Subject: Drone for lighting prescribed burns

We supply forestry agencies and burn contractors from a catalogue. They light controlled burns on foot or from helicopters, and want a heavy-lift multirotor drone with a camera and a dispenser for ignition spheres. We expect to sell 150 a year. It is a premium product: reliability comes before price.

The spheres are the usual 25.4 mm ones, started by an injection of glycol. Piercing one takes up to 130 N. The dispenser should hold 400, drop 120 a minute and come off by hand. A sphere that lights inside must not cost us the aircraft.

With a full hopper it must take off below 25 kg, the limit of our customers' licences, and hover for 20 minutes with a fifth of its charge left. Some will hang other payloads from the same mount, two 12 mm tubes at 155 mm centres, and take off at 30 kg. Thrust should then be at least 1.5 times the weight.

It flies from forest tracks, so the turning rotors must stay within a 2.5 m circle. One person must be able to fold it without tools, to travel in a space 1 m long, wide and high. It lands on stubble: keep the payload 150 mm off the ground, and allow for landings at twice its weight. Expect smoke, ash and dew, but not rain.

The pilot needs a thermal and a daylight view ahead, to both sides and straight down, held steady while the aircraft leans 25 degrees. At dusk, lights must show red on the left and green on the right.

We are a machine shop with some plastics work. We cannot lay up or cut carbon fibre, and long or thin parts do not survive our deburring tumbler.

## Design

**Loads first**

1. **Mass.** Aircraft, packs and camera are budgeted at 20.5 kg, the empty dispenser at 1.92 kg, and 450 spheres with fluid at 2.37 kg: 24.79 kg in all. Hover thrust is 24.8 × 9.81 / 4 = 61 N a rotor. At 30 kg, 1.5 times the weight asks 110 N. I design each arm for 145 N.

**Four large rotors that fold into a metre**

2. **Four rotors, not six.** In a 2.5 m circle with 150 mm between discs, four rotors can be 947 mm across and sweep 2.82 m². Six can be 733 mm and sweep 2.53 m², which costs about 6% more induced power and two more arms. Six might survive a dead motor; four will not, and I accept that only with a parachute that stops the rotors and opens by itself. Its size, for 30 kg, and its lowest useful height are to be worked out. If it outweighs the 0.2 kg left, smaller packs must pay, but only once the hover current is measured: on the calculated 66 A, 20 minutes need 66 A × 0.333 h / 0.8 = 27.5 of the 32 Ah. I use only 2.24 m of the circle, where the same sum gives 840 against 647 mm and the same 6%. The rotors are 840 mm, with centres 993 mm apart.

3. **Arms that swing beside the hub.** With fixed arms and folded blades, 993 mm plus a 98 mm motor is 1.09 m: too wide. Unplugged arms would fit, but add four power connectors to mate at every launch. So each arm hinges past a corner of a 360 mm square hub and swings 89° to lie along its side. Turning the hub 28° puts the rotors at 45° to the flight direction.

4. **One ring folds all four.** Links tie the arms to a ring that turns 61°, held by two spring plungers. Separate latches would give four chances to leave an arm loose. The plungers are lifted and the blades laid back first.

5. **Motors rolled 1.2°.** The arms rise 5° and pass 171 mm beside the hub's centre. Unrolled, the lean would give 61 × sin 5° × 0.171 × 4 = 3.6 N m of steady yaw. A dowel in each mount sets the roll that aims the thrust axis at the centre line.

**Carrying 145 N without carbon**

6. **Arms: 40 × 1 tube in 7075-T6.** At the root socket's mouth, 145 N × 381 mm / 1,165 mm³ = 47 MPa. At the edge of the link collar's stud hole it is about 3 × 44 = 132 MPa, under the alloy's fatigue strength of about 160. Drive studs back up the glue.

7. **Hinge pins: 8 mm, tempered 42CrMo4.** The hinge takes 145 × 0.484 = 70 N m. The block's lugs are 47 mm apart between centres, so each takes 1.49 kN, 8.1 mm from the root's lug: about 245 MPa of bending. Free-cutting stainless would be at its yield.

8. **Hub: two 3 mm phenolic laminate plates, 54 mm apart.** The same 70 N m over 57 mm puts 1.23 kN into each plate. Even 2 mm aluminium plates would add about 0.3 kg, more than the whole mass margin. Because the arms are offset, their lift twists one plate against the other: 4 × 1.23 kN × 171 mm, or 1.18 kN on each side wall if the walls take it all. They are therefore screwed shear webs of aluminium, not covers.

**Rotor drive and supply**

9. **Direct outer-rotor motors.** At 115 rpm/V and 44.4 V they run free at 5,100 rpm; full thrust needs about 4,200. They give 0.083 N m/A: 3.3 N m at 40 A and 6.6 N m at 80 A. In hover 44.4 V × 16.5 A is 733 W, at most 2.6 N m at 2,700 rpm. Scaled to 145 N that is 6.2 N m. Two 6001 bearings carry each shaft.

10. **Teetering hubs with moulded blades.** The hub rocks 5° each way on rubber bumpers. Each blade pulls 3.4 kN at 4,200 rpm, 22 MPa across its eye on average. The peak beside the hole is higher, so blades must pass a fatigue test, moist and warm, before release. It folds on a 6 mm shoulder screw.

11. **Two 12-cell, 16 Ah packs in parallel.** No fuse can cut the lift; radio, payload and autopilot have separately fused converters. Arm cables pass the hinge pin and run inside the tubes to drives in the motor mounts.

**Standing clear of stubble**

12. **One leaning leg and a skid on each side.** This leaves the front open for the camera. Each leg hangs under a hinge block, so it stands 64 mm off its skid's middle. At 30 kg and twice the weight, 294 N at a combined lever of 179 mm gives 53 N m, or about 160 MPa in a 22 × 1 tube of 7075-T6.

13. **Payload tubes on rubber isolators.** A shoulder screw beside each isolator catches the load if the rubber tears. A 9.5 kg payload at twice its weight, hung wholly from the tubes' aft ends, 80 mm past a beam, gives about 85 MPa in the 12 × 1 tubes.

**Piercing two spheres a turn**

14. **A double-ended shuttle.** A crank of 14 mm throw pushes a sphere onto a needle at each stroke. One needle would need 120 rpm: 2.1 N m × 12.6 rad/s is 26 W, while this motor is rated to draw only 22 W. With two needles, 60 rpm is enough. Piercing asks up to 130 N × 14 mm = 1.82 N m, about 2.1 with friction, against 2.15 rated. That is tight; the peak is 3.2.

15. **An auger keeps the rows moving.** It runs in a lane 76 mm wide, where a sphere passes its crest with 1.6 mm to spare. Two hatches can shut the chutes. A lid folded from 0.5 mm aluminium closes the hopper. Without it, spheres shaken level at 25° would stand 138 mm × tan 25° = 64 mm higher at one end and spill, and embers could fall in; an ember could melt through a thin plastic lid. It slides in from the rear under the feet of the rail clips, and two thumb screws hold it to the rear wall.

16. **A burning dropper is thrown away.** An extinguisher would have to share 0.2 kg with the parachute. Instead, the part that holds pierced spheres hangs on four studs. Thermistors trigger two actuators, which slide the studs 7 mm in about a second, and three springs push it off with about 31 N. The two hose couplings part at up to 10 N each, provided their O-rings are soft EPDM and greased; a common harder ring could hang the dropper. What falls is alight, so the pilot marks the burn's edge before take-off. The crank turns only inside it, and the autopilot then keeps the aircraft inside until the last pierced sphere has had time to light; that delay is to be measured.

17. **The dispenser has its own 7.4 V pack**, so a jammed crank or auger motor cannot load the flight supply. Four thumb screws, snap clips and a USB plug release it.

**Camera and lights**

18. **Three gimbal motors of 0.2 N m, the pan motor with a slip ring.** The tilt motor's 90 g, 52 mm off the roll axis, alone asks 0.05 N m. Tilt reaches 120° down, enough for 90° plus 25° of lean. Lights sit in the arm ends.

**Making 150 a year**

- Hub plates, tray and hopper walls: routed laminate, with inside corners rounded for the cutter.
- Hinges, mounts and dropper: milled 6061-T6. Turned parts and sawn tubes come from stock.
- Tubes, hangers, base plate, side walls, fold ring, hopper angles and hopper lid are too long, large or limp to tumble, so their edges are broken by hand.
- Chute housing, trough, gimbal arms and camera shell: sintered PA12, which needs no moulds.
- Blades, 1,200 a year, are moulded so that they repeat; skid caps are pressed in rubber.
- The lift motors' stators and magnets, gimbal motors, pumps, camera, autopilot and radio are bought. Power, light and dispenser boards are made to our own design.

**Assembly and service**

1. Build the lower hub with hinge blocks, walls and electronics.
2. Bond and pin the arms, hang them, thread their cables and add the motors.
3. Hang the payload tubes, close the hub, and plug in the pack sockets through the top opening.
4. Add ring, links, tray, legs and gimbal.
5. Build the dispenser, slide in its lid, lock on its dropper and clip it to the tubes.
6. Fit the rotors, then the packs under straps.

Needles come out by a quarter turn. With the tray off, the power board lifts out through the top opening.

**Check against the brief**

- Below 25 kg: 24.79 kg on budget, before the parachute; open until the full aircraft is weighed with it.
- Hover 20 minutes: 0.8 × 32 Ah / 66 A = 23 minutes, less if the parachute costs pack; to be tested with the final packs.
- 30 kg with 1.5 times thrust: 4 × 145 / 294 = 1.97; thrust and isolators to be tested.
- 2.5 m circle: met, 2.24 m.
- Folded in 1 m: met without the parachute, about 0.80 m long, 0.85 m wide and 0.83 m high, by hand; the parachute may add at most 0.17 m of height.
- 400 spheres: met by volume, about 450: 7.3 litres, 53% filled, at 8.6 mL each. The lid leaves no gap over 5 mm, so none can spill in a lean.
- 120 a minute: the crank allows 137; feeding, and the crank's torque and speed while piercing, to be tested.
- Fire inside: release to be tested, hot and dirty. A fire in the hopper cannot be shed, so embers must be kept out of it.
- Dispenser off by hand: met.
- Payload tubes: met, 12 mm at 155 mm.
- 150 mm clearance: met, 191 mm.
- Landing at twice the weight: the leg tubes take about 160 MPa in a level landing, and yield at about 500; uneven landings, skids and joints to be drop-tested.
- Camera: angles met; steadiness to be tested. The hopper blocks the view aft.
- Lights: met, red on both left arms and green on both right ones.
- Smoke, ash and dew: to be tested. Hub louvres and motors are open to ash, and the slots in the hopper's walls to blown embers. The slots need a fine metal mesh and the boards a coating against dew; neither is in the model yet.
- 150 a year: suits these processes. Price: not costed.

A dead motor is not yet survived: the model below still lacks the parachute. No aircraft goes to a customer until it has one, and until its autopilot holds it over the burn for the measured delay.

design.py (build123d, millimetres) builds the pieces and their assembly, and ends with product, the parts list, where each made piece names the folder of its shop programs. Part 1 of 5:

FILE: design.py
"""Heavy-lift quadcopter with folding arms, a camera gimbal and an ignition sphere dispenser. The nose points to -x."""
import math
from collections import defaultdict
from contextlib import contextmanager

from build123d import *


def sin(degrees):
    return math.sin(math.radians(degrees))


def cos(degrees):
    return math.cos(math.radians(degrees))


def tan(degrees):
    return math.tan(math.radians(degrees))


def polar(radius, count, start=0):
    return [(radius * cos(start + 360 * k / count), radius * sin(start + 360 * k / count)) for k in range(count)]


def pair(u, v):
    return [(u, -v), (u, v)]


def four(u, v):
    return [(u, v), (-u, v), (-u, -v), (u, -v)]


def quartered(points):
    """The points, and their copies at each further quarter turn."""
    return [(p[0] * cos(a) - p[1] * sin(a), p[0] * sin(a) + p[1] * cos(a), *p[2:]) for a in (0, 90, 180, 270) for p in points]


def symmetric(half):
    """An outline from its right half."""
    return [*half, *((-p[0], *p[1:]) for p in reversed(half))]


def both_sides(half):
    """An outline from its half toward +y."""
    return [*half, *((p[0], -p[1], *p[2:]) for p in reversed(half))]


def hexagon(flats):
    return polar(flats / 2 / cos(30), 6, 30)


PITCH = {1.6: 0.35, 2: 0.4, 2.5: 0.45, 3: 0.5, 4: 0.7, 5: 0.8, 6: 1}
CLEAR = {1.6: 1.9, 2.5: 2.9, 3: 3.4, 4: 4.5, 5: 5.5}
PILOT, SMALL_PILOT, NUT_HOLE, BOND, LEAD_IN = 2.3, 1.7, 4.2, 0.2, 0.5  # 2.9 and 2.2 screws in plastic; M3 broaching nut; glue gap on a diameter; chamfer
EDGE_BREAK = 0.25  # on cut edges that a hand meets

# Landing gear
LEG_D, LEG_WALL, LEG_L, LEG_LEAN, LEG_TOP = 22, 1, 552, 17, (64, -231)
LEG_SEAT, LEG_GRIP, LEG_BOSS_D, LEG_FLANGE = 8, 33, 28, 6
SKID_D, SKID_WALL, SKID_L = 20, 1, 742
SKID_CAP_D, SKID_CAP_L, SKID_CAP_END = 31, 48, 4
BRIDGE_L, BRIDGE_W, BRIDGE_T, BRIDGE_H, BRIDGE_CHEEK_T, BRIDGE_SCREW_Y = 104, 29, 7, 51, 10, 8
BRIDGE_CHEEK_X = (BRIDGE_L - BRIDGE_CHEEK_T) / 2
LEG_REACH = LEG_SEAT + LEG_L + BRIDGE_H

# Hub: a square, turned from the flight direction, with a hinge past each corner
HUB_HALF, HUB_GAP, PLATE_T, HUB_TURN = 180, 54, 3, -28
HUB_IN, HUB_OUT = HUB_GAP / 2, HUB_GAP / 2 + PLATE_T
HUB_Z = SKID_CAP_D / 2 + LEG_REACH * cos(LEG_LEAN) + HUB_OUT
HINGE_X, HINGE_Y, HINGE_PIN_D, HINGE_BUSH_D, NOSE_R, LUG_T = 202, -182, 8, 10, 15, 7
HINGE_THREAD_L, HINGE_WASHER_T = 13, 1.6  # the pin's M6 end, and the ISO 7089 washer that seats its nut over the bore
BLOCK_BACK, BLOCK_FLOOR, BLOCK_STOP, BLOCK_WEB, BLOCK_SIDE = -72, -20, 4, 30, 40  # from the hinge axis
BLOCK_SCREWS = [(-66, 16), (-44, 35), (-15, 20)]
WALL_FACE, WALL_T, WALL_DEPTH, WALL_SCREWS, WALL_TIE_Y = 178, 1.5, 8, [(173.5, 64 * k - 134) for k in range(5)], 108
WALL_PORTS, PORT_D, WALL_RECESS = [(-42, 0), (4, 0)], 9, 0.4
WALL_FROM, WALL_TO = HINGE_Y + BLOCK_SIDE + 0.4, HINGE_X + BLOCK_BACK - 0.4
COVER_D, COVER_HOLE_D, COVER_SCREWS, COVER_T = 112, 86, polar(50, 3, 90), 1.5
TOP_COVER_D, TOP_HOLE_D, TOP_COVER_SCREWS, TOP_COVER_T = 208, 184, polar(98.5, 6, 30), 1  # the power board comes out here
POST_R, POST_D = 130, 10
POSTS = polar(POST_R, 4, 45)
GROMMET_HOLE, BELLY_GROMMET, MAST_GROMMET, TIE_MOUNT_H = 22, (-138, -30), (119, 0), 4.6
POWER_BOARD, BOARD_T, STANDOFF_L, POWER_SCREWS = 120, 1.6, 10, four(54, 54)
ARM_POWER_U, ARM_SIGNAL_U, PACK_PLUG_U, UNIT_PLUG_U = 25, 8, -13, -35  # along the power board's edges
AUTOPILOT_AT, RADIO_AT, UNIT_L, UNIT_W, FOAM_T = (110, -104), (-110, 104), 58, 44, 3
AERIALS, AERIAL_STUD, AERIAL_L = polar(156, 2, 90), 10, 85  # under the belly, one on each side of the payload

# Arms: x runs from the hinge along the tube
ARM_OPEN, DIHEDRAL, ARM_L = -3, 5, 484
ARM_D, ARM_WALL, TUBE_FROM, TUBE_L = 40, 1, 46, 474
ROOT_STUD_X, STUD_D, STUD_L = 92, 3, 5  # drive studs set the tube's roll in root and collar, and back up the glue
ROOT_HALF, ROOT_FORK, ROOT_SHOULDER, ROOT_END, ROOT_SOCKET_D, HEEL_L = 22, 40, 49, 103, 43.8, 28
ROOT_LUG = HUB_IN - LUG_T - 1.1  # leaves room for a bush's flange and 0.1 of end play, which the pin's nut takes up
ARM_FOLD = math.degrees(math.atan2(-BLOCK_FLOOR, BLOCK_WEB) + math.acos(ROOT_HALF / math.hypot(BLOCK_FLOOR, BLOCK_WEB))) - ARM_OPEN

# Fold ring and links: heights from the middle of the hub
RING_IN, RING_OUT, RING_T, RING_Z, RING_PIN_R = 140, 151, 5, 33, 180
LINK_AT, LINK_L, LINK_D, LINK_WALL, LINK_PIN_D, LINK_PIN_L, COLLAR_D = 130, 272, 8, 1.5, 6, 9, 45
EYE_L, EYE_T, EYE_END, EYE_NUT_T = 24, 8.9, 36, 3.2  # M6 ball rod end, ISO 12240-4 series K
RING_TOP = RING_Z + RING_T
COLLAR_H = RING_TOP - LINK_AT * sin(DIHEDRAL)
LATCH_R, LATCH_PIN_D, LATCH_LIFT = (RING_IN + RING_OUT) / 2, 5, 6
LATCHES = polar(LATCH_R, 2, HUB_TURN)


def ring_angle(fold):
    """Bearing of the first link's pin on the ring when the arms are folded so far."""
    x = HINGE_X + LINK_AT * cos(DIHEDRAL) * cos(ARM_OPEN + fold)
    y = HINGE_Y + LINK_AT * cos(DIHEDRAL) * sin(ARM_OPEN + fold)
    reach = math.hypot(x, y)
    return HUB_TURN + math.degrees(math.atan2(y, x) + math.acos((reach ** 2 + RING_PIN_R ** 2 - LINK_L ** 2) / (2 * reach * RING_PIN_R)))


RING_TURN = ring_angle(ARM_FOLD) - ring_angle(0)

# Battery tray
TRAY_Z, TRAY_X, TRAY_Y, TRAY_NOSE = 53, 126, 172, 152
TRAY_TOP = TRAY_Z + PLATE_T
PACK_L, PACK_W, PACK_H, PACK_Y, PACK_R = 224, 163, 84, 86, 8
PAD_EDGE, PAD_WINDOW = [(x, y, 6) for x, y in four(PACK_L / 2 - 3, PACK_W / 2 - 3)], [(x, y, 10) for x, y in four(77, 56)]
PAD_HOLES, PAD_HOLE_D, PACK_PAD_T = [(x, y - PACK_Y) for x, y in POSTS[:2]], 12, 5
PACK_Z = TRAY_TOP + PACK_PAD_T
STRAP_X, STRAP_W, STRAP_T = 62, 20, 1.2
PACK_STOPS, STOP_SCREW_Y = four(PACK_L / 2 + 8, 135), 10
INLETS, INLET_SCREW_Y, INLET_SHELL = pair(-126, 22), 16, 14
INLET_SCREWS = [(x, y + s * INLET_SCREW_Y) for x, y in INLETS for s in (1, -1)]
MAST_X, MAST_H, MAST_LEAN, MAST_SCREW_Y = 142, 116, 14, 12  # the receiver stands above and behind the packs

# Motor mount and motor: heights from the arm's axis
MOUNT_BACK, MOUNT_FRONT, MOUNT_HALF, MOUNT_Z, MOUNT_TOP, MOUNT_WALL, MOUNT_R = -77, 50, 31, 21, 50, 2, 9
SADDLE_X, SADDLE_W, SADDLE_SCREW_Y, SADDLE_GAP = 26, 14, 25.5, 0.2  # the halves grip the smallest stock tube before they meet; their screws take 1 N m
# Each arm passes beside the hub's centre. Its motor is rolled on it until the rotor's axis meets the centre line, so that thrust makes no yaw.
ARM_OFFSET = HINGE_X * sin(ARM_OPEN) - HINGE_Y * cos(ARM_OPEN)
ARM_REACH = HINGE_X * cos(ARM_OPEN) + HINGE_Y * sin(ARM_OPEN) + ARM_L * cos(DIHEDRAL)
MOTOR_ROLL = -math.degrees(math.atan(sin(DIHEDRAL) * ARM_OFFSET / ARM_REACH))
DOWEL_D, DOWEL_SEAT, DOWEL_FIT = 3, 2.98, 3.03
MOUNT_DOWEL, MOUNT_DOWEL_TOP = (12, (ARM_D - ARM_WALL) / 2 * sin(MOTOR_ROLL)), 26  # it enters the top of the tube and sets that roll
MOUNT_SCREWS = pair(MOUNT_BACK + 7, 25) + pair(MOUNT_FRONT - 7, 25)
CABLE_SLOT_X, CABLE_SLOT_L, CABLE_SLOT_W = -59, 28, 18
MOTOR_Z, MOTOR_D, MOTOR_H = 54, 98, 48
MOTOR_SCREWS, PHASE_HOLE, PHASE_HOLE_D = polar(25, 4, 45), (-30, 0), 13
SHAFT_D, BEARING_D, BEARING_W, LOWER_BEARING, UPPER_BEARING = 12, 28, 8, 5, 27  # 6001 bearings
CIRCLIP_D, CIRCLIP_W = 29.4, 1.3  # DIN 472 groove
STATOR_D, STATOR_BORE, STATOR_Z, STATOR_H, MAGNET_RING_BORE, BELL_Z = 86, 34, 15, 16, 94, 41
BELL_VENTS, BELL_VENT_D = polar(33, 6), 16
ESC_BACK, ESC_FRONT, ESC_W, ESC_H, ESC_SCREWS = -42, 2, 56, 12, pair(-38, 24.5) + pair(-2, 24.5)
TIP_L, LIGHT_D, LIGHT_Z, LIGHT_SCREWS, LENS_PLUG, LENS_SCREW_Y = 16, 29, 5, [(-10, 0), (10, 0)], 7, 18.5

# Rotor
ROTOR_D, ROTOR_PITCH, ROTOR_Z, TEETER = 840, 230, 135, 5
ROTOR_BEARINGS = (-80, 15, 42, 64)  # of the blades from +x: left rear, right rear, right front, left front
YOKE_D, YOKE_T, YOKE_GAP, YOKE_HALF, SPIGOT_D, YOKE_SCREWS = 46, 6, 26.2, 17.5, 18, four(16 * cos(36), 16 * sin(36))
YOKE_H = ROTOR_Z - MOTOR_Z - MOTOR_H
TEETER_PIN_D, TEETER_BUSH_D, BUMPER_X, BUMPER_D, BUMPER_H = 6, 8, 16.5, 10, 18
ROCKER_W, ROCKER_H, BOLT_X, BOLT_D, JAW_X, BLADE_FOLD = 24, 20, 34, 6, 13.5, 91
BLADE_ROOT_W, BLADE_ROOT_T, BLADE_BOSS_D, BLADE_BOSS_H, BLADE_NECK, BLADE_EDGE, BLADE_CAMBER = 36, 8, 18, 1, 20, 0.9, 0.55  # 3.4 kN at 4200 rpm is 22 MPa across the eye
BLADE_BUSH_D, BLADE_SEAT, BLADE_WASHER_T, BLADE_SPRING_T = 12, 11.97, 1, 0.7
JAW_TOP = BLADE_ROOT_T / 2 + BLADE_WASHER_T
JAW_FLOOR = -JAW_TOP - BLADE_SPRING_T  # a wave washer takes up the stack's tolerance, and sets the blade's friction
# radius, chord, leading edge, thickness, share of the helix angle
BLADE_ROWS = [(46, 32, 16, 5.5, 0), (56, 33, 16.3, 5.8, 0), (68, 39, 17.5, 5.9, 0.25), (82, 50, 20, 5.7, 0.65), (100, 66, 24.5, 5.3, 0.92), (128, 76, 27, 5, 1),
              (170, 73, 26, 4.7, 1), (220, 65, 23, 4.3, 1), (270, 56, 20, 3.9, 1), (320, 46, 16, 3.4, 1), (365, 37, 12.5, 2.9, 1), (395, 29, 9, 2.4, 1),
              (411, 21, 5, 2, 1), (ROTOR_D / 2, 11, -1, 1.6, 1)]

# Payload rails: 12 mm tubes, 155 mm apart
RAIL_D, RAIL_WALL, RAIL_Y, RAIL_FROM, RAIL_L, CLAMP_GAP = 12, 1, 77.5, -232, 432, 0.5
BEAM_T, BEAM_TOP, BEAM_UNDER, BEAM_SCREW, ISOLATOR_D, ISOLATOR_H, ISOLATOR_Y, ISOLATOR_THREAD = 10, 12, 6, 10.5, 15, 15, 45, 5
HUB_BEAMS, GIMBAL_BEAM = (-105, 120), 30
CATCH_Y, CATCH_L, CATCH_HOLE = 58.5, 20, 9  # beside each isolator a shoulder screw hangs free in the plate, and holds if the rubber tears
RAIL_Z = HUB_Z - HUB_OUT - ISOLATOR_H - BEAM_TOP

# Gimbal: from the point where its three axes cross
GIMBAL_X, GIMBAL_PLATE_T, HEAD_W, HEAD_H, HEAD_FLOOR, HEAD_SCREWS = -192, 3, 58, 32, 3, four(24, 24)
SERVO_D, SERVO_L, SERVO_BORE, SERVO_SCREWS = 40, 23, 12, polar(13, 3, 60)
PAN_Z, PAN_ARM_T, PAN_ARM_W, ROLL_X, TILT_Y, PAD_T = 104, 14, 22, 66, 40, 8
CAMERA_L, CAMERA_H, CAMERA_WALL, CAMERA_SCREWS, CORE_SCREWS, LENSES = 80, 66, 2, four(32, 25), pair(0, 15), [(-20, 0), (11, 0)]
CORE_TOP, ATTITUDE_AT = 18, (20, 8)
GIMBAL_TOP = PAN_Z + SERVO_L + HEAD_H
GIMBAL_Z = RAIL_Z - BEAM_TOP - ISOLATOR_H - GIMBAL_PLATE_T - GIMBAL_TOP

# Dispenser: x aft from its front face, z up from the dropper's underside
DISPENSER_X, DISPENSER_H, CLIP_RAIL_Z = -15, 395, 382
HOPPER_HALF, HOPPER_LOW, HOPPER_TOP, HOPPER_BACK, HOPPER_SLOPE, PANEL_T = 88, 144, 331, 173, 30, 1.5
ANGLE_T, ANGLE_LEG, ANGLE_HOLE, ANGLE_END, ANGLE_FROM, FRONT_ANGLE_L, REAR_ANGLE_L = 1, 14, 9, 10, 2, 183, 204
HOPPER_IN, HOPPER_FRONT = HOPPER_HALF - PANEL_T, ANGLE_T + PANEL_T
HANGER_T, HANGER_TOP, HANGER_SCREWS = 4, 371, [(26, 310), (26, 323), (224, 317), (255, 326)]
CLIPS_X, CLIP_T, CLIP_SCREWS_Z, THUMB_Z = (11, 194), 10, (359, 366.5), 390.5
ROOF_T, ROOF_HALF, ROOF_Z, ROOF_RIM = 0.5, HOPPER_IN - HANGER_T - 0.3, HOPPER_TOP + 0.2, CLIP_SCREWS_Z[0] - 5.3  # the hopper's lid: it slides between the hangers, with its rims under the clips' feet
ROOF_END, ROOF_LIP, ROOF_LIP_HALF, ROOF_SCREWS, ROOF_SCREW_L = 278, 198, 72, symmetric([(60, 206)]), 6  # lip and screws are measured up the rear wall
BODY_HALF, BODY_BACK, BODY_TOP, BASE_Z, BASE_TOP = 43.5, 148, 107, 39, 42
TROUGH_FLOOR, FLOOR_SEAT, TROUGH_FRONT, TROUGH_BACK, TROUGH_END_T = 110, 108.8, 12, 160, 4
LANE_HALF, MOUTH_R, MOUTH_TOP = 38, 14.5, 131  # a sphere passes between the auger's crest and the wall with 1.6 to spare
WING_SCREWS, FRONT_SCREWS, FLOOR_SCREWS = [(40, 165), (144, 165)], symmetric([(65, 160), (37, 122), (27, 112)]), [(21, 0), (53, 0)]
CHEEK_TROUGH_SCREWS, CHEEK_COVER_SCREWS, COVER_FOOT_SCREWS = [(x, 110.7) for x in (20, 47, 84, 107, 143)], [(142.5, 62), (142.5, 100)], pair(142.5, 39.5)
SPHERE_D, CHUTE_X, CHUTE_Y, CHUTE_D = 25.4, 34, 18, 27.5
CHUTE_SCREWS = pair(11, 21) + pair(63, 21)
AUGER_Z, AUGER_PITCH, AUGER_TURNS, DOG_FLATS, DOG_FROM, DOG_TO, DOG_SCREW = 123, 30, 3, 13, 6.5, 19.5, 9.5
AUGER_WINDOW, AUGER_SCREWS, JOURNAL_D, JOURNAL_L = (-12, 12, 108.5, 135.5), [(0, 112), (0, 118.3)], 6.5, 5
GEARMOTOR_D, GEARMOTOR_SHAFT, GEARMOTOR_SCREWS = 25, 4, pair(0, 8.5)
PUNCTURE_D, PUNCTURE_SCREWS, CRANK_SHAFT, CRANK_FLAT = 32, polar(13, 4, 45), 8, 1
STEADY_BORE, STEADY_D, STEADY_W, STEADY_Z, STEADY_LIP = 12, 21, 5, 35.5, 1  # a 6801 bearing carries the crank; it shares its bore with the motor's pilot
HATCH_X, HATCH_Y, HATCH_Z, HATCH_MOTOR_Z, HATCH_SWING, HATCH_SCREW_Y = 22, 39, 58.5, 65, 60, 4.5  # it passes between two stacked spheres
HATCH_EDGE, HATCH_T = [(0, 2.5), (8, 2.5), (14, 4)], 2
DROPPER_FRONT, DROPPER_BACK, DROPPER_HALF, DROPPER_H, FRAME_T, LID_TOP = 11, 57, 78, 33, 5, 38.7
FRAME_X = (DROPPER_BACK - DROPPER_FRONT - FRAME_T) / 2
LID_SCREW_Y, END_SCREWS_Z, GUIDE_LOW, GUIDE_HIGH, NEEDLE_Z, NEEDLE_TIP = 73, (4.5, 22), 9, 23, 19, 50.5
CRANK_X, CRANK_R, CRANK_Z, CRANK_H, CRANK_SCREW_Z, ROLLER_SEAT, TAIL_TOP, TAIL_LEAD_IN = 80, 14, 28.5, 4, 3, 2, 27.7, 2
ROLLER_SLOT, ROLLER_SLOT_W = [(CRANK_X - CHUTE_X + s * (CRANK_R + 0.5), 0) for s in (-1, 1)], 10.2
POCKET_Y, SEAT_D, DROP_Y, SLIDE_PLAY = CHUTE_Y + CRANK_R, 21, 49.6, 0.2
SEAT_Z = NEEDLE_Z - math.sqrt(SPHERE_D ** 2 - SEAT_D ** 2) / 2
SHUTTLE_HALF, SHUTTLE_END, GUIDE_PADS, GUIDE_PAD_D, GUIDE_PAD_SEAT = 17.3, 63.5, [(-57, 28), (57, 28)], 6, 3
SLIDER_HALF, SLIDER_T, SLIDER_SEAT, SLIDER_SCREWS = 34, 5.5, 3, [(y, (GUIDE_LOW + GUIDE_HIGH) / 2) for y in (-17.5, 17.5)]
GATE_WIRE, GATE_BEND, GATE_PRONG, GATE_TIP_Z, GATE_KNEE, GATE_SCREWS_Y = 1, 2.1, (10.5, 28), 14, 61, (66, 73)
PRONG_WAYS = list(zip(four(11, 15), four(11, 43)))
DOWELS, RELEASE_SPRINGS, PROBES, COUPLINGS = pair(63, 30), [(21, 0), *pair(53, 27)], pair(43, 49), pair(67, 50)  # between base plate and dropper
SPRING_D, SPRING_WIRE, SPRING_FREE, SPRING_L, SPRING_Z = 6, 0.6, 30, 17, 38  # 10 N each
STUB_D, STUB_FLANGE, STUB_GROOVE, SOCKET_D, SOCKET_BORE, SOCKET_FLOOR, SOCKET_Z = 7, 1.5, (3.6, 33.7, 35.7), 9, 6, 32, 27.5
HOLDER_END, NEEDLE_END, PORT_Z, WING_Z, WING_T, WING_HALF, WING_R = 21, 12.5, 17.5, 6.5, 2.5, 4, 11  # outward from the end plate's inner face
NEEDLE_D, PASSAGE_D, BAYONET_TOP, BAYONET_DETENT, BAYONET_SCREWS = 2.1, 1.8, 13, 0.6, four(6.5, 15)
BARB_L, FITTING_THREAD, FITTING_H, ELBOW_HALF, ELBOW_Z = 6, 3, 2.5, 2.5, 3.5  # M3 barbed fittings for 4 x 2 hose
LOCK_Y, LOCK_W, LOCK_H, LOCK_END, LOCK_SCREWS_X, LOCK_TRAVEL = 38, 8, 6, 56, (26, 45), 7
ACTUATOR_X, ACTUATOR_SCREWS_X = 66, (88, 99)
PUMP_X, PUMP_Y, PUMP_Z, PUMP_SCREWS_X, PUMP_LEAD_X, PUMP_PORT_X, PUMP_END = 107, 20, 19, (121, 130), 111, 159, 168
PUMP_INLET_Z, PUMP_OUTLET_Z, LEAD_BUSH_D = 19, -14.5, 10
CONTROL_X, CONTROL_Z, CONTROL_W, CONTROL_H, CONTROL_SCREWS = 136, 70, 84, 50, [*pair(29, 20.5), (-29, -20.5), (-29, -3)]
CONTROL_PLUGS = {"right hatch": ("J3", -37, -9), "button": ("J4", -17, 20), "puncture": ("J5", -7, 19.5), "agitator": ("J6", 16, 20), "left hatch": ("J7", 37, 21),
                 "right lock": ("J8", -37, -19), "right pump": ("J9", -19, -17), "left pump": ("J10", 19, -17), "left lock": ("J11", 37, -19), "sensor": ("J12", 36, -8),
                 "encoder": ("J13", 5, 20), "right probe": ("J14", -29, -11), "left probe": ("J15", 37, -0.5)}
BUTTON_AT, REAR_CABLE_AT, LINK_TIES = (16, 101), (-14, 101), [(25, 285), (25, 162)]
TANK_D, TANK_WALL, TANK_L, TANK_OUT, TANK_FROM, TANK_END_T, TANK_SCREW_Y, BARB_Y, FILLER_OUT = 48, 2, 130, 29, 45, 9, 9, 16, 12
TANK_PLUG_D, TANK_PLUG_L, TANK_FLOOR = TANK_D - 2 * TANK_WALL - BOND, 6, 5
VALVE_L, SENSOR_X, SENSOR_Z, SENSOR_L, MAGNET_D, MAGNET_H, MAGNET_Z = 19, 47, 34, 25, 6, 2, 28.5
SHUTTLE_MAGNETS = pair(SENSOR_X - CHUTE_X, CRANK_R / 2)  # north up and south up: one passes under the sensor halfway to each end of the stroke
BATTERY_Y, BATTERY_FROM, BATTERY_L, BATTERY_W, BATTERY_H = 54, 80, 105, 34, 17
FASTENER_T, BATTERY_STRAPS, BATTERY_STRAP_W = 3, (20, 84), 12
REAR_VENTS_Y, REAR_VENT_W = (44, 53, 62), 5

ADD, CUT, KEEP = Mode.ADD, Mode.SUBTRACT, Mode.INTERSECT


# Features. A sketch across "z" is drawn in (x, y), across "y" in (x, z), across "x" in (y, z).
def across(axis, low, high):
    return {"x": Plane.YZ.offset(low), "y": Plane.XZ.offset(-high), "z": Plane.XY.offset(low)}[axis]


def outline(corners):
    """A face through corners (u, v), or (u, v, radius) where they are rounded."""
    stretches = []
    for before, corner, after in zip([corners[-1], *corners], corners, [*corners[1:], corners[0]]):
        at = Vector(*corner[:2])
        if len(corner) < 3 or not corner[2]:
            stretches.append([at])
            continue
        back, on = (Vector(*before[:2]) - at).normalized(), (Vector(*after[:2]) - at).normalized()
        half, radius = back.get_angle(on) / 2, corner[2]
        stretches.append([at + back * radius / tan(half), at + (back + on).normalized() * (radius / sin(half) - radius), at + on * radius / tan(half)])
    edges = []
    for this, following in zip(stretches, [*stretches[1:], stretches[0]]):
        if len(this) == 3:
            edges.append(Edge.make_three_point_arc(*this))
        if (following[0] - this[-1]).length > 1e-6:
            edges.append(Edge.make_line(this[-1], following[0]))
    return Face(Wire(edges))


def oblong(u0, u1, v0, v1, radius=0):
    return [(u0, v0, radius), (u1, v0, radius), (u1, v1, radius), (u0, v1, radius)]


def pad(axis, corners, start, end, mode=ADD, at=Location()):
    """An outline, extruded along an axis."""
    with BuildSketch(Plane(at * across(axis, *sorted((start, end))).location)) as sketch:
        add(outline(corners))
    extrude(sketch.sketch, abs(end - start), mode=mode)


def bosses(axis, centres, d, start, end, mode=ADD, at=Location()):
    with BuildSketch(Plane(at * across(axis, *sorted((start, end))).location)) as sketch:
        with Locations(*centres):
            Circle(d / 2)
    extrude(sketch.sketch, abs(end - start), mode=mode)


def holes(axis, centres, d, start, end, at=Location()):
    bosses(axis, centres, d, start, end, CUT, at)


def slots(axis, ends, width, start, end):
    """Round-ended slots, each between two centres."""
    with BuildSketch(across(axis, *sorted((start, end)))) as sketch:
        for first, second in ends:
            SlotCenterPoint((Vector(*first) + Vector(*second)) / 2, second, width)
    extrude(sketch.sketch, abs(end - start), mode=CUT)


def tapped(axis, centres, d, mouth, depth):
    """Blind threads, each with its core hole three pitches deeper. The depth has the sign of the way in."""
    holes(axis, centres, d, mouth, mouth + depth)
    holes(axis, centres, d - PITCH[d], mouth, mouth + depth + math.copysign(3 * PITCH[d], depth))


def lead_in(axis, centre, d, mouth, way, size=LEAD_IN, at=Location()):
    """A chamfer at the mouth of a bore that goes in that way (1 or -1)."""
    origin = across(axis, mouth, mouth).from_local_coords(centre)
    add(Solid.make_cone(d / 2 + size, d / 2, size, Plane(origin, z_dir=[way * (a == axis) for a in "xyz"])).moved(at), mode=CUT)


def turned(profile):
    """A half section (radius, z), revolved about z."""
    with BuildSketch(Plane.XZ) as sketch:
        add(outline(profile))
    revolve(sketch.sketch, Axis.Z)


def flatted(d, start, end, mode=ADD, flat=0.5):
    """A motor shaft along z, or its bore, with a flat toward -x."""
    with BuildSketch(Plane.XY.offset(start)) as sketch:
        Circle(d / 2)
        with Locations((-d / 2, 0)):
            Rectangle(2 * flat, d, mode=CUT)
    extrude(sketch.sketch, end - start, mode=mode)


def barb(at, way):
    """A barb for hose of 2 bore."""
    plane = Plane(at, z_dir=way)
    add(Solid.make_cylinder(1.2, BARB_L / 2, plane))
    add(Solid.make_cone(1.5, 1, BARB_L / 2, plane.offset(BARB_L / 2)))


O = [(0, 0)]


def tube(d, wall, length):
    with BuildPart() as part:
        with BuildSketch():
            Circle(d / 2)
            Circle(d / 2 - wall, mode=CUT)
        extrude(amount=length)
    return part.part


# Hub
HUB_TURNED = Rot(0, 0, HUB_TURN)
NOSE = [(-NOSE_R, -NOSE_R, 11), (NOSE_R, -NOSE_R, NOSE_R), (NOSE_R, 10, NOSE_R)]


def at_hinges(points):
    return quartered([(HINGE_X + p[0], HINGE_Y + p[1], *p[2:]) for p in points])


def hub_plate():
    pad("z", at_hinges([(-NOSE_R, -HUB_HALF - HINGE_Y, 5), *NOSE, (HUB_HALF - HINGE_X, 46, 5)]), 0, PLATE_T, at=HUB_TURNED)
    holes("z", at_hinges(O), 17, 0, PLATE_T, HUB_TURNED)
    holes("z", at_hinges(BLOCK_SCREWS), CLEAR[4], 0, PLATE_T, HUB_TURNED)
    holes("z", quartered(WALL_SCREWS), CLEAR[3], 0, PLATE_T, HUB_TURNED)
    holes("z", POSTS, CLEAR[4], 0, PLATE_T)


def make_bottom_plate():
    with BuildPart() as part:
        hub_plate()
        holes("z", O, COVER_HOLE_D, 0, PLATE_T)
        holes("z", COVER_SCREWS, NUT_HOLE, 0, PLATE_T)
        holes("z", POWER_SCREWS, CLEAR[3], 0, PLATE_T, HUB_TURNED)
        holes("z", [p for x in HUB_BEAMS for p in pair(x, ISOLATOR_Y)], CLEAR[4], 0, PLATE_T)
        holes("z", [p for x in HUB_BEAMS for p in pair(x, CATCH_Y)], CATCH_HOLE, 0, PLATE_T)
        holes("z", [BELLY_GROMMET], GROMMET_HOLE, 0, PLATE_T)
        holes("z", AERIALS, AERIAL_STUD + 0.3, 0, PLATE_T, HUB_TURNED)
    return part.part


def make_top_plate():
    with BuildPart() as part:
        hub_plate()
        holes("z", O, TOP_HOLE_D, 0, PLATE_T)
        holes("z", TOP_COVER_SCREWS, NUT_HOLE, 0, PLATE_T)
        holes("z", [MAST_GROMMET], GROMMET_HOLE, 0, PLATE_T)
        holes("z", INLET_SCREWS, CLEAR[3], 0, PLATE_T)
        for x, y in INLETS:
            pad("z", oblong(x - 7.5, x + 7.5, y - 12, y + 12, 3.2), 0, PLATE_T, CUT)  # XT90 panel socket
    return part.part


def make_hinge_block():
    jaw = HUB_IN - LUG_T
    with BuildPart() as part:
        pad("z", [(BLOCK_BACK, BLOCK_STOP, 1), (-NOSE_R, BLOCK_STOP, 5.5), *NOSE, (-16, BLOCK_SIDE, 4), (BLOCK_BACK, BLOCK_SIDE, 3)], -HUB_IN, HUB_IN)
        pad("y", oblong(BLOCK_FLOOR, 2 * NOSE_R, -jaw, jaw), -2 * NOSE_R, BLOCK_SIDE, CUT)  # fork
        pad("x", oblong(BLOCK_STOP + 3, BLOCK_WEB, -jaw, jaw, 6.5), BLOCK_BACK, BLOCK_FLOOR, CUT)  # cable way
        pad("y", oblong(BLOCK_BACK + 4, -34, -13.5, 13.5, 5.5), BLOCK_WEB + 2, BLOCK_SIDE, CUT)
        holes("z", O, HINGE_PIN_D, -HUB_IN, HUB_IN)
        for side in (1, -1):
            pad("z", oblong(-59, -26, 9, 28, 5.5), side * (jaw + 2.5), side * HUB_IN, CUT)
            lead_in("z", (0, 0), HINGE_PIN_D, side * HUB_IN, -side)
            tapped("z", BLOCK_SCREWS, 4, side * HUB_IN, -side * 9)
    return part.part


def make_hinge_pin():
    r, shoulder = HINGE_PIN_D / 2 - 0.02, 2 - HUB_GAP
    tip = shoulder - HINGE_THREAD_L
    with BuildPart() as part:
        turned([(0, 3), (6.5, 3), (7, 2.5), (7, 0), (r, 0), (r, shoulder + LEAD_IN), (r - LEAD_IN, shoulder), (3, shoulder), (3, tip + 0.6), (2.4, tip), (0, tip)])
        for side in (1, -1):
            pad("z", oblong(-8, 8, side * 5, side * 8), 0.8, 3, CUT)  # spanner flats
    return part.part


def make_side_wall():
    """A shear web: the arms stand off the hub's diagonals, so their lift twists one plate against the other."""
    inner, back, high, low, vent = WALL_FACE - WALL_T, WALL_FACE - WALL_DEPTH, HUB_IN - WALL_T, HUB_IN - 9, -88
    lugs = [(y + dy, z, r) for _, y in WALL_SCREWS for dy, z, r in ((-3.5, high, 4.2), (-3.5, low, 3), (3.5, low, 3), (3.5, high, 4.2))]
    room = [(WALL_FROM + WALL_T, low, 4.2), *lugs[2:-2], (WALL_TO - WALL_T, low, 4.2)]
    with BuildPart() as part:
        pad("x", oblong(WALL_FROM, WALL_TO, -HUB_IN, HUB_IN), back, WALL_FACE)
        pad("x", [(y, -z, r) for y, z, r in room] + room[::-1], back, inner, CUT)
        bosses("x", [(vent, 0)], 42, WALL_FACE, WALL_FACE + 0.5)
        pad("x", oblong(50, WALL_TO - 8, -21, 21, 4), WALL_FACE, WALL_FACE + 0.5)
        pad("x", oblong(-56, 44, -16, 16, 4.2), WALL_FACE - WALL_RECESS, WALL_FACE, CUT)
        slots("x", [((vent - w, z), (vent + w, z)) for z, w in ((-12, 9), (-6, 14), (0, 15), (6, 14), (12, 9))], 3.6, inner, WALL_FACE + 2)
        holes("x", WALL_PORTS, PORT_D, inner, WALL_FACE)
        for side in (1, -1):
            tapped("z", WALL_SCREWS, 3, side * HUB_IN, -side * 6)
    return part.part


def make_hub_cover():
    rim, hole = COVER_D / 2, COVER_HOLE_D / 2
    with BuildPart() as part:
        turned([(0, 4), (hole - 5, 4), (hole, 0), (rim, 0), (rim, COVER_T, 1), (hole + 1, COVER_T), (hole - 4, 6, 4), (0, 6)])
        holes("z", COVER_SCREWS, CLEAR[3], 0, COVER_T)
    return part.part


def make_top_cover():
    with BuildPart() as part:
        bosses("z", O, TOP_COVER_D, 0, TOP_COVER_T)
        holes("z", TOP_COVER_SCREWS, CLEAR[3], 0, TOP_COVER_T)
    return part.part


def make_hub_spacer():
    with BuildPart() as part:
        bosses("z", O, POST_D, 0, HUB_GAP)
        chamfer(part.edges().filter_by(GeomType.CIRCLE), LEAD_IN)
        tapped("z", O, 4, 0, 13)
        tapped("z", O, 4, HUB_GAP, -13)
    return part.part


# Folding gear
GUIDE_H = RING_TOP - HUB_OUT + 0.4


def make_ring_guide():
    r, seat = RING_IN - POST_R - 0.3, RING_Z - HUB_OUT
    with BuildPart() as part:
        turned([(CLEAR[4] / 2, 0), (12.5, 0), (12.5, seat), (r, seat), (r, GUIDE_H - LEAD_IN), (r - LEAD_IN, GUIDE_H), (CLEAR[4] / 2, GUIDE_H)])
    return part.part


def make_tray_post():
    top, r = TRAY_Z - HUB_OUT - GUIDE_H, POST_D / 2 + 1
    with BuildPart() as part:
        turned([(CLEAR[4] / 2, 0), (12.25, 0), (12.25, 1.5), (11.75, 2), (r, 2), (r, top - LEAD_IN), (r - LEAD_IN, top), (CLEAR[4] / 2, top)])
    return part.part


def make_fold_ring():
    with BuildPart() as part:
        with BuildSketch() as plan:
            Circle(RING_OUT)
            with PolarLocations(RING_PIN_R - 20, 4, ring_angle(0)):
                SlotCenterToCenter(40, 16)
            fillet([v for v in plan.vertices() if abs(math.hypot(v.X, v.Y) - RING_OUT) < 0.01 and abs(v.Y) > 0.01], 12)
            Circle(RING_IN, mode=CUT)
        extrude(amount=RING_T)
        holes("z", polar(RING_PIN_R, 4, ring_angle(0)), 5, 0, RING_T)
        holes("z", LATCHES + polar(LATCH_R, 2, HUB_TURN - RING_TURN), LATCH_PIN_D + 0.1, 0, RING_T)  # latched open, and folded
    return part.part


def make_link_rod():
    length = LINK_L - 2 * EYE_L
    with BuildPart() as part:
        add(tube(LINK_D, LINK_WALL, length))
        for mouth, way in ((0, 1), (length, -1)):
            holes("z", O, 6, mouth, mouth + way * (EYE_END - EYE_L + 3))
    return part.part


def make_link_collar():
    upright = Rot(0, DIHEDRAL, 0)
    with BuildPart() as part:
        with BuildSketch(Plane.YZ.offset(-5)) as ring:
            Circle(COLLAR_D / 2)
            Rectangle(13, COLLAR_H + 2, align=(Align.CENTER, Align.MIN))
            fillet([v for v in ring.vertices() if 1 < v.Y < COLLAR_H], 5)
            Circle((ARM_D + BOND) / 2, mode=CUT)
        extrude(amount=14)
        bosses("z", O, 30, COLLAR_H, COLLAR_H + 5, CUT, upright)
        holes("z", O, 5, 0, COLLAR_H, upright)
        holes("z", O, STUD_D, -COLLAR_D, 0)
    return part.part


# Battery tray
def make_battery_tray():
    edge = PACK_Y + PACK_W / 2
    with BuildPart() as part:
        pad("z", symmetric([(TRAY_X, -TRAY_Y, 14), (TRAY_X, -105, 10), (TRAY_NOSE, -75, 10), (TRAY_NOSE, 75, 10), (TRAY_X, 105, 10), (TRAY_X, TRAY_Y, 14)]), 0, PLATE_T)
        for sx, sy in four(1, 1):
            pad("z", oblong(sx * STRAP_X - 13, sx * STRAP_X + 13, sy * edge, sy * (edge + 10), 2.6), 0, PLATE_T, CUT)  # strap notch
            for low, high in ((14, 80), (104, 152)):
                pad("z", oblong(sx * 8, sx * 98, sy * low, sy * high, 10), 0, PLATE_T, CUT)
        pad("z", oblong(-TRAY_NOSE - 10, -PACK_L / 2 - 2, -44, 44, 6), 0, PLATE_T, CUT)  # round the packs' plugs
        holes("z", POSTS, CLEAR[4], 0, PLATE_T)
        holes("z", LATCHES, 11, 0, PLATE_T)  # a latch is lined up with its hole in the ring before its nut is tightened
        holes("z", [MAST_GROMMET], 12, 0, PLATE_T)
        holes("z", [(x, y + s * STOP_SCREW_Y) for x, y in PACK_STOPS for s in (1, -1)] + pair(MAST_X, MAST_SCREW_Y), CLEAR[3], 0, PLATE_T)
    return part.part


def make_pack_pad():
    with BuildPart() as part:
        pad("z", PAD_EDGE, 0, PACK_PAD_T)
        pad("z", PAD_WINDOW, 0, PACK_PAD_T, CUT)
        holes("z", PAD_HOLES, PAD_HOLE_D, 0, PACK_PAD_T)
    return part.part


def make_pack_stop():
    with BuildPart() as part:
        pad("y", [(-6, 0), (6, 0), (6, 10, 2), (-1, 28, 1), (-4, 28), (-6, 25)], -16, 16)
        holes("z", pair(0, STOP_SCREW_Y), PILOT, 0, 9)
    return part.part


def make_receiver_mast():
    with BuildPart() as part:
        for x, z, r in ((0, 10, 8), (MAST_LEAN, MAST_H - 4, 6)):
            with BuildSketch(Plane.XY.offset(z)):
                with Locations((x, 0)):
                    Circle(r)
        loft()
        pad("z", oblong(-8.5, 8.5, -17, 17, 6), 0, 10)
        pad("z", oblong(MAST_LEAN - 8.5, MAST_LEAN + 8.5, -17, 17, 6), MAST_H - 4, MAST_H)
        holes("z", pair(0, MAST_SCREW_Y), PILOT, 0, 8)
        holes("z", pair(MAST_LEAN, MAST_SCREW_Y), CLEAR[3], MAST_H - 4, MAST_H)
    return part.part


def make_damping_pad():
    with BuildPart() as part:
        with BuildSketch():
            RectangleRounded(UNIT_L - 4, UNIT_W - 4, 3)
        extrude(amount=FOAM_T)
    return part.part


# Arm
RAISED = Rot(0, -DIHEDRAL, 0)


def make_arm_root():
    heel, gap, top = BLOCK_STOP / cos(ARM_OPEN) + HEEL_L * tan(ARM_OPEN), ROOT_LUG - LUG_T, HUB_IN - 0.5
    shoulder = [(ROOT_SHOULDER / cos(DIHEDRAL) - z * tan(DIHEDRAL), z) for z in (-ROOT_LUG, top)]
    with BuildPart() as part:
        pad("y", [(-HEEL_L, -ROOT_LUG), *shoulder, (ROOT_FORK, top), (ROOT_FORK, ROOT_LUG), (-HEEL_L, ROOT_LUG),
                  (-HEEL_L, gap), (ROOT_FORK, gap, 6.5), (ROOT_FORK, -gap, 6.5), (-HEEL_L, -gap)], -ROOT_HALF, ROOT_HALF)
        pad("z", [(-HEEL_L, heel), (-HEEL_L, -6, 3), (28, -ROOT_HALF, 10), (60, -ROOT_HALF), (60, ROOT_HALF), (26, ROOT_HALF, 10), (-7, 12, 10), (-14, heel, 6.5)], -HUB_IN, HUB_IN, KEEP)
        bosses("x", O, ROOT_SOCKET_D, ROOT_SHOULDER - 1, ROOT_END, at=RAISED)
        holes("x", O, ARM_D + BOND, TUBE_FROM, ROOT_END, RAISED)
        holes("x", [(0, -3)], 22, ROOT_FORK - 6, TUBE_FROM, RAISED)  # cable way
        lead_in("x", (0, 0), ARM_D + BOND, ROOT_END, -1, at=RAISED)
        holes("z", [(ROOT_STUD_X, 0)], STUD_D, -ROOT_SOCKET_D, 0, RAISED)
        holes("z", O, HINGE_BUSH_D, -ROOT_LUG, ROOT_LUG)
        for side in (1, -1):
            lead_in("z", (0, 0), HINGE_BUSH_D, side * ROOT_LUG, -side)
    return part.part


def make_arm_tube():
    slot, half = ARM_L + CABLE_SLOT_X - TUBE_FROM, (CABLE_SLOT_L - CABLE_SLOT_W) / 2
    with BuildPart() as part:
        bosses("x", O, ARM_D, 0, TUBE_L)
        holes("x", O, ARM_D - 2 * ARM_WALL, 0, TUBE_L)
        slots("z", [((slot - half - 4, 0), (slot + half, 0))], CABLE_SLOT_W, 0, ARM_D)
        holes("z", [(ARM_L + MOUNT_DOWEL[0] - TUBE_FROM, 0)], DOWEL_FIT, 0, ARM_D)
        holes("z", [(x - TUBE_FROM, 0) for x in (ROOT_STUD_X, LINK_AT)], STUD_D, -ARM_D, 0)
    return part.part


MOUNT_PLAN = oblong(MOUNT_BACK, MOUNT_FRONT, -MOUNT_HALF, MOUNT_HALF, MOUNT_R)


def make_motor_mount():
    back, front, half, corner = MOUNT_BACK + MOUNT_WALL, MOUNT_FRONT - MOUNT_WALL, MOUNT_HALF - MOUNT_WALL, 14
    reach = (CABLE_SLOT_L - CABLE_SLOT_W) / 2
    with BuildPart() as part:
        pad("z", MOUNT_PLAN, MOUNT_Z, MOUNT_TOP)
        for x in (-SADDLE_X, SADDLE_X):
            pad("z", oblong(x - SADDLE_W / 2, x + SADDLE_W / 2, -MOUNT_HALF, MOUNT_HALF), SADDLE_GAP, MOUNT_Z)
        holes("x", O, ARM_D, MOUNT_BACK, MOUNT_FRONT)
        room = [(back, corner - half), (back + corner, -half), (front - corner, -half), (front, corner - half)]
        pad("z", [(x, y, 6.5) for x, y in room] + [(x, -y, 6.5) for x, y in reversed(room)], MOUNT_Z + MOUNT_WALL, MOUNT_TOP, CUT)
        slots("z", [((CABLE_SLOT_X - reach, 0), (CABLE_SLOT_X + reach, 0))], CABLE_SLOT_W, MOUNT_Z, MOUNT_TOP)
        holes("z", MOUNT_SCREWS + ESC_SCREWS, CLEAR[3], MOUNT_Z, MOUNT_TOP)
        tapped("z", four(SADDLE_X, SADDLE_SCREW_Y), 4, SADDLE_GAP, 12)
        bosses("z", [MOUNT_DOWEL], 8, MOUNT_Z + MOUNT_WALL, MOUNT_DOWEL_TOP)
        holes("z", [MOUNT_DOWEL], DOWEL_SEAT, MOUNT_Z, MOUNT_DOWEL_TOP)
    return part.part


CLAMP_SEAT = -9.5


def make_mount_clamp():
    with BuildPart() as part:
        pad("x", symmetric([(12, -25, 14), (22, CLAMP_SEAT, 6.5), (MOUNT_HALF, CLAMP_SEAT, 1), (MOUNT_HALF, -SADDLE_GAP)]), -SADDLE_W / 2, SADDLE_W / 2)
        holes("x", O, ARM_D, -SADDLE_W, SADDLE_W)
        holes("z", pair(0, SADDLE_SCREW_Y), CLEAR[4], CLAMP_SEAT, 0)
        holes("z", pair(0, SADDLE_SCREW_Y), 8, CLAMP_SEAT + 4, -ARM_D)
    return part.part


def make_motor_plate():
    thick = MOTOR_Z - MOUNT_TOP
    with BuildPart() as part:
        pad("z", MOUNT_PLAN, 0, thick)
        holes("z", O, 20, 0, thick)
        holes("z", [PHASE_HOLE], PHASE_HOLE_D, 0, thick)
        holes("z", MOTOR_SCREWS, CLEAR[4], 0, thick)
        holes("z", MOUNT_SCREWS, 3, 0, thick)
        slots("z", [((x, -13), (x, 13)) for x in (-69, -61, -53)], 4, 0, thick)  # the rotor's wash cools the drive
    return part.part


def make_tip_cap():
    r, plug, room = ARM_D / 2, (ARM_D - BOND) / 2 - ARM_WALL, LIGHT_D / 2 + 1.5
    with BuildPart() as part:
        turned([(plug - 2, -12), (plug - 0.8, -12), (plug, -11.2), (plug, 0), (r, 0), (r, TIP_L, 1), (room, TIP_L), (room, 0), (6, 0), (6, -2), (plug - 2, -2)])
        bosses("z", LIGHT_SCREWS, 6, -2, LIGHT_Z)
        holes("z", LIGHT_SCREWS, SMALL_PILOT, -2, LIGHT_Z)
        for side in (1, -1):
            holes("x", [(0, TIP_L - LENS_PLUG / 2)], CLEAR[2.5], 0, side * r)
            holes("x", [(0, TIP_L - LENS_PLUG / 2)], 5.4, side * LENS_SCREW_Y, side * ARM_D)
    return part.part


def make_lens():
    plug = LIGHT_D / 2 + 1.25
    with BuildPart() as part:
        turned([(0, -LENS_PLUG), (plug - LEAD_IN, -LENS_PLUG), (plug, LEAD_IN - LENS_PLUG), (plug, 0), (17.5, 0), (17.5, 5, 4), (0, 5)])
        for side in (1, -1):
            tapped("x", [(0, -LENS_PLUG / 2)], 2.5, side * plug, -side * 8)
    return part.part


def make_light_board():
    with BuildPart() as part:
        bosses("z", O, LIGHT_D, 0, BOARD_T)
        holes("z", LIGHT_SCREWS, 2.7, 0, BOARD_T)
    return part.part


def make_power_board():
    with BuildPart() as part:
        with BuildSketch():
            Rectangle(POWER_BOARD, POWER_BOARD)
        extrude(amount=BOARD_T)
        holes("z", POWER_SCREWS, 3.2, 0, BOARD_T)
    return part.part


# Motor: z from its mounting face
BEARING_TOP, BEARING_SEAT = UPPER_BEARING + BEARING_W, BEARING_D - 0.02  # N7, between a shoulder and a circlip


def make_motor_base():
    seat, tower = BEARING_SEAT / 2, STATOR_BORE / 2 - 0.03
    with BuildPart() as part:
        turned([(seat, LEAD_IN), (seat + LEAD_IN, 0), (39, 0), (39, 2.5), (31, 6.5), (19, 6.5), (19, STATOR_Z), (tower, STATOR_Z), (tower, BEARING_TOP + 1.5),
                (tower - LEAD_IN, BEARING_TOP + 2), (seat - 1.5, BEARING_TOP + 2), (seat - 1.5, BEARING_TOP), (seat, BEARING_TOP)])
        holes("z", O, CIRCLIP_D, LOWER_BEARING - CIRCLIP_W, LOWER_BEARING)
        holes("z", MOTOR_SCREWS, 4, 0, 6.5)
        holes("z", polar(-PHASE_HOLE[0], 4), PHASE_HOLE_D, 0, 6.5)
    return part.part


def make_bearing_spacer():
    return tube(BEARING_D - 0.2, 1.4, UPPER_BEARING - LOWER_BEARING - BEARING_W)


def make_motor_bell():
    bore, spigot, rim, foot = SHAFT_D / 2, MAGNET_RING_BORE / 2 - 0.03, MOTOR_D / 2, BEARING_TOP + 0.5
    with BuildPart() as part:
        turned([(bore, foot), (8, foot), (8, BELL_Z - 1), (21, BELL_Z - 1), (21, MOTOR_H - 3.5), (spigot - 3, MOTOR_H - 3.5), (spigot - 3, BELL_Z - 3), (spigot - LEAD_IN, BELL_Z - 3),
                (spigot, BELL_Z - 2.5), (spigot, BELL_Z), (rim, BELL_Z), (rim, MOTOR_H - 3), (rim - 3, MOTOR_H), (bore + LEAD_IN, MOTOR_H), (bore, MOTOR_H - LEAD_IN)])
        holes("z", YOKE_SCREWS, 3, BELL_Z - 1, MOTOR_H)
        holes("z", BELL_VENTS, BELL_VENT_D, BELL_Z, MOTOR_H)
    return part.part


# Ground: the bearings' inner rings slide under their preload, and the bell is pressed on up to the head.
SHAFT_SEATS = [(SHAFT_D / 2 + more, z) for more, z in ((-0.005, LOWER_BEARING + LEAD_IN), (-0.005, BEARING_TOP + 1), (0.02, BEARING_TOP + 2), (0.02, MOTOR_H))]


def make_motor_shaft():
    head = SPIGOT_D / 2 - 0.02
    with BuildPart() as part:
        turned([(0, LOWER_BEARING), (SHAFT_D / 2 - LEAD_IN, LOWER_BEARING), *SHAFT_SEATS, (head, MOTOR_H), (head, MOTOR_H + 2.5), (head - LEAD_IN, MOTOR_H + 3), (0, MOTOR_H + 3)])
        tapped("z", O, 5, LOWER_BEARING, 10)
    return part.part


def make_shaft_retainer():
    return tube(16, (16 - CLEAR[5]) / 2, 2)


# Rotor
def make_rotor_yoke():
    with BuildPart() as part:
        bosses("z", O, YOKE_D, 0, YOKE_T)
        for side in (1, -1):
            pad("y", [(-8, 0), (8, 0), (8, YOKE_H + 8, 8), (-8, YOKE_H + 8, 8)], side * YOKE_GAP / 2, side * YOKE_HALF)
        holes("y", [(0, YOKE_H)], TEETER_PIN_D, -YOKE_HALF, YOKE_HALF)
        lead_in("y", (0, YOKE_H), TEETER_PIN_D, YOKE_HALF, -1)
        holes("z", O, SPIGOT_D, 0, YOKE_T)
        lead_in("z", (0, 0), SPIGOT_D, 0, 1)
        holes("z", YOKE_SCREWS, CLEAR[3], 0, YOKE_T)
        holes("z", polar(BUMPER_X, 2), 4, 0, YOKE_T)
    return part.part

def make_rotor_hub():
    end = BOLT_X + ROCKER_W / 2
    with BuildPart() as part:
        pad("z", oblong(-end, end, -ROCKER_W / 2, ROCKER_W / 2, 11), -ROCKER_H / 2, ROCKER_H / 2)
        holes("y", O, TEETER_BUSH_D, -ROCKER_W, ROCKER_W)
        for side in (1, -1):
            pad("y", oblong(side * JAW_X, side * 2 * end, JAW_FLOOR, JAW_TOP, 3.2), -ROCKER_W, ROCKER_W, CUT)
            lead_in("y", (0, 0), TEETER_BUSH_D, side * ROCKER_W / 2, -side)
        holes("z", polar(BOLT_X, 2), BOLT_D, -ROCKER_H, ROCKER_H)
    return part.part


def aerofoil(radius, chord, lead, thick, share, hand):
    """A blade's section, sheared to its helix angle, with a narrow land at each edge for the mould's parting."""
    slope, camber = share * ROTOR_PITCH / (2 * math.pi * radius), thick - BLADE_EDGE
    shape = [(0, 0), (0.04, 0.45), (0.12, 0.8), (0.3, 1), (0.55, 0.82), (0.8, 0.42), (1, 0)]
    upper, lower = ([Vector(radius - BOLT_X, hand * (lead - u * chord), (lead - u * chord) * slope + side * BLADE_EDGE / 2 + side * part * camber * v) for u, v in shape]
                    for side, part in ((1, 0.5 + BLADE_CAMBER * share), (-1, 0.5 - BLADE_CAMBER * share)))
    steps = [0, 0.07, 0.16, 0.34, 0.57, 0.81, 1]
    return Wire([Edge.make_spline(upper, parameters=steps), Edge.make_line(upper[-1], lower[-1]),
                 Edge.make_spline(lower[::-1], parameters=[1 - s for s in steps[::-1]]), Edge.make_line(lower[0], upper[0])])


def blade(hand):
    r = BLADE_ROOT_W / 2
    with BuildPart() as part:
        with BuildSketch():
            add(outline([(-r, -r, r - 2), (BLADE_NECK, -r, 2), (BLADE_NECK, r, 2), (-r, r, r - 2)]))  # with a flat for the gate
        extrude(amount=BLADE_ROOT_T / 2 - BLADE_BOSS_H, both=True, taper=2)
        bosses("z", O, BLADE_BOSS_D, -BLADE_ROOT_T / 2, BLADE_ROOT_T / 2)
        add(Solid.make_loft([aerofoil(*row, hand) for row in BLADE_ROWS]))
        holes("z", O, BLADE_SEAT, -BLADE_ROOT_T, BLADE_ROOT_T)
    return part.part


def make_blade_ccw():
    return blade(1)


def make_blade_cw():
    return blade(-1)


# Landing gear: z runs up the leg
LEANING = Rot(-LEG_LEAN, 0, 0)
LEG_SCREWS = [tuple((Pos(-LEG_TOP[0], -LEG_TOP[1]) * HUB_TURNED * Pos(HINGE_X + x, HINGE_Y + y)).position)[:2] for x, y in BLOCK_SCREWS]


def make_leg_socket():
    level, mouth = LEANING.inverse(), -LEG_SEAT - LEG_GRIP
    with BuildPart() as part:
        pad("z", [(-31, 33, 7), (-31, 13, 7), (-14, -17, 12), (14, -17, 12), (33, -6, 7), (33, 10, 7), (12, 39, 7)], -9, 15)
        bosses("z", O, 120, 0, 30, CUT, level)  # the face against the hub
        bosses("z", O, LEG_BOSS_D, mouth, -9)
        holes("z", O, LEG_D + BOND, mouth, -LEG_SEAT)
        lead_in("z", (0, 0), LEG_D + BOND, mouth, 1)
        holes("z", LEG_SCREWS, CLEAR[4], 0, -LEG_FLANGE, level)
        holes("z", LEG_SCREWS, 8, -LEG_FLANGE, -21, level)
    return part.part


def make_leg_tube():
    return tube(LEG_D, LEG_WALL, LEG_L)


def make_leg_bridge():
    with BuildPart() as part:
        pad("z", oblong(-BRIDGE_L / 2, BRIDGE_L / 2, -BRIDGE_W / 2, BRIDGE_W / 2, 1), -BRIDGE_T, 0)
        bosses("z", O, LEG_BOSS_D, 0, LEG_GRIP)
        holes("z", O, LEG_D + BOND, 0, LEG_GRIP)
        lead_in("z", (0, 0), LEG_D + BOND, LEG_GRIP, -1)
        holes("z", four(BRIDGE_CHEEK_X, BRIDGE_SCREW_Y), CLEAR[4], -BRIDGE_T, 0)
    return part.part


def make_bridge_cheek():
    half, top = BRIDGE_W / 2, BRIDGE_H - BRIDGE_T
    with BuildPart() as part:
        pad("x", [(-half, -half, half), (half, -half, half), (half, top), (-half, top)], -BRIDGE_CHEEK_T / 2, BRIDGE_CHEEK_T / 2)
        holes("x", O, SKID_D + BOND, -BRIDGE_CHEEK_T, BRIDGE_CHEEK_T)
        pad("x", oblong(-9, 9, 15, 27, 4.5), -BRIDGE_CHEEK_T, BRIDGE_CHEEK_T, CUT)
        for side in (1, -1):
            lead_in("x", (0, 0), SKID_D + BOND, side * BRIDGE_CHEEK_T / 2, -side)
        tapped("z", pair(0, BRIDGE_SCREW_Y), 4, top, -11)
    return part.part


def make_skid_tube():
    return tube(SKID_D, SKID_WALL, SKID_L)


def make_skid_cap():
    rib, waist, bore, mouth = SKID_CAP_D / 2, 12.5, SKID_D / 2 - 0.4, SKID_CAP_END - SKID_CAP_L
    with BuildPart() as part:
        turned([(0, 0), (bore, 0), (bore, mouth + 1), (bore + 1, mouth), (rib, mouth, 3), (rib, mouth + 12, 3), (waist, mouth + 16, 3),
                (waist, SKID_CAP_END - 16, 3), (rib, SKID_CAP_END - 12, 3), (rib, SKID_CAP_END, 4), (0, SKID_CAP_END)])
    return part.part


# Payload mount
def make_payload_rail():
    with BuildPart() as part:
        add(tube(RAIL_D, RAIL_WALL, RAIL_L))
        chamfer(part.edges().filter_by(GeomType.CIRCLE), EDGE_BREAK)
    return part.part


def make_rail_beam():
    half = BEAM_SCREW + 4.5
    with BuildPart() as part:
        pad("x", symmetric([(RAIL_Y - half - 6, BEAM_UNDER, 4.5), (RAIL_Y - half, CLAMP_GAP), (RAIL_Y + half, CLAMP_GAP), (RAIL_Y + half, BEAM_TOP, 1)]), -BEAM_T / 2, BEAM_T / 2)
        holes("x", polar(RAIL_Y, 2), RAIL_D, -BEAM_T, BEAM_T)
        holes("z", pair(0, RAIL_Y - BEAM_SCREW) + pair(0, RAIL_Y + BEAM_SCREW), CLEAR[3], 0, BEAM_TOP)
        holes("z", pair(0, ISOLATOR_Y), CLEAR[4], 0, BEAM_TOP)
        holes("z", pair(0, CATCH_Y), 4, 0, BEAM_TOP)
    return part.part


def make_rail_cap():
    with BuildPart() as part:
        pad("x", symmetric([(BEAM_SCREW + 4.5, -9, 2), (BEAM_SCREW + 4.5, -CLAMP_GAP)]), -BEAM_T / 2, BEAM_T / 2)
        holes("x", O, RAIL_D, -BEAM_T, BEAM_T)
        holes("z", pair(0, BEAM_SCREW), 3, -9, 0)
    return part.part


# Gimbal: each motor's frame has its rotor face on z = 0 and its stator face at SERVO_L
PAN_MOTOR = Pos(0, 0, PAN_Z)
ROLL_MOTOR = Plane((ROLL_X, 0, 0), x_dir=(0, 0, 1), z_dir=(1, 0, 0)).location
TILT_MOTOR = Plane((0, TILT_Y, 0), x_dir=(1, 0, 0), z_dir=(0, 1, 0)).location


def servo_seat(motor, face, way):
    """Screw holes, room for their heads, and the cable way in the pad that lies on a gimbal motor's face."""
    holes("z", O, SERVO_BORE, face, face + way * PAN_ARM_T, motor)
    holes("z", SERVO_SCREWS, CLEAR[2.5], face, face + way * 4, motor)
    holes("z", SERVO_SCREWS, 5.6, face + way * 4, face + way * PAN_ARM_T, motor)


def make_gimbal_plate():
    with BuildPart() as part:
        with BuildSketch():
            RectangleRounded(2 * GIMBAL_BEAM + 20, 2 * CATCH_Y + 20, 10)
        extrude(amount=GIMBAL_PLATE_T)
        holes("z", four(GIMBAL_BEAM, ISOLATOR_Y), CLEAR[4], 0, GIMBAL_PLATE_T)
        holes("z", four(GIMBAL_BEAM, CATCH_Y), CATCH_HOLE, 0, GIMBAL_PLATE_T)
        holes("z", HEAD_SCREWS, CLEAR[3], 0, GIMBAL_PLATE_T)
    return part.part
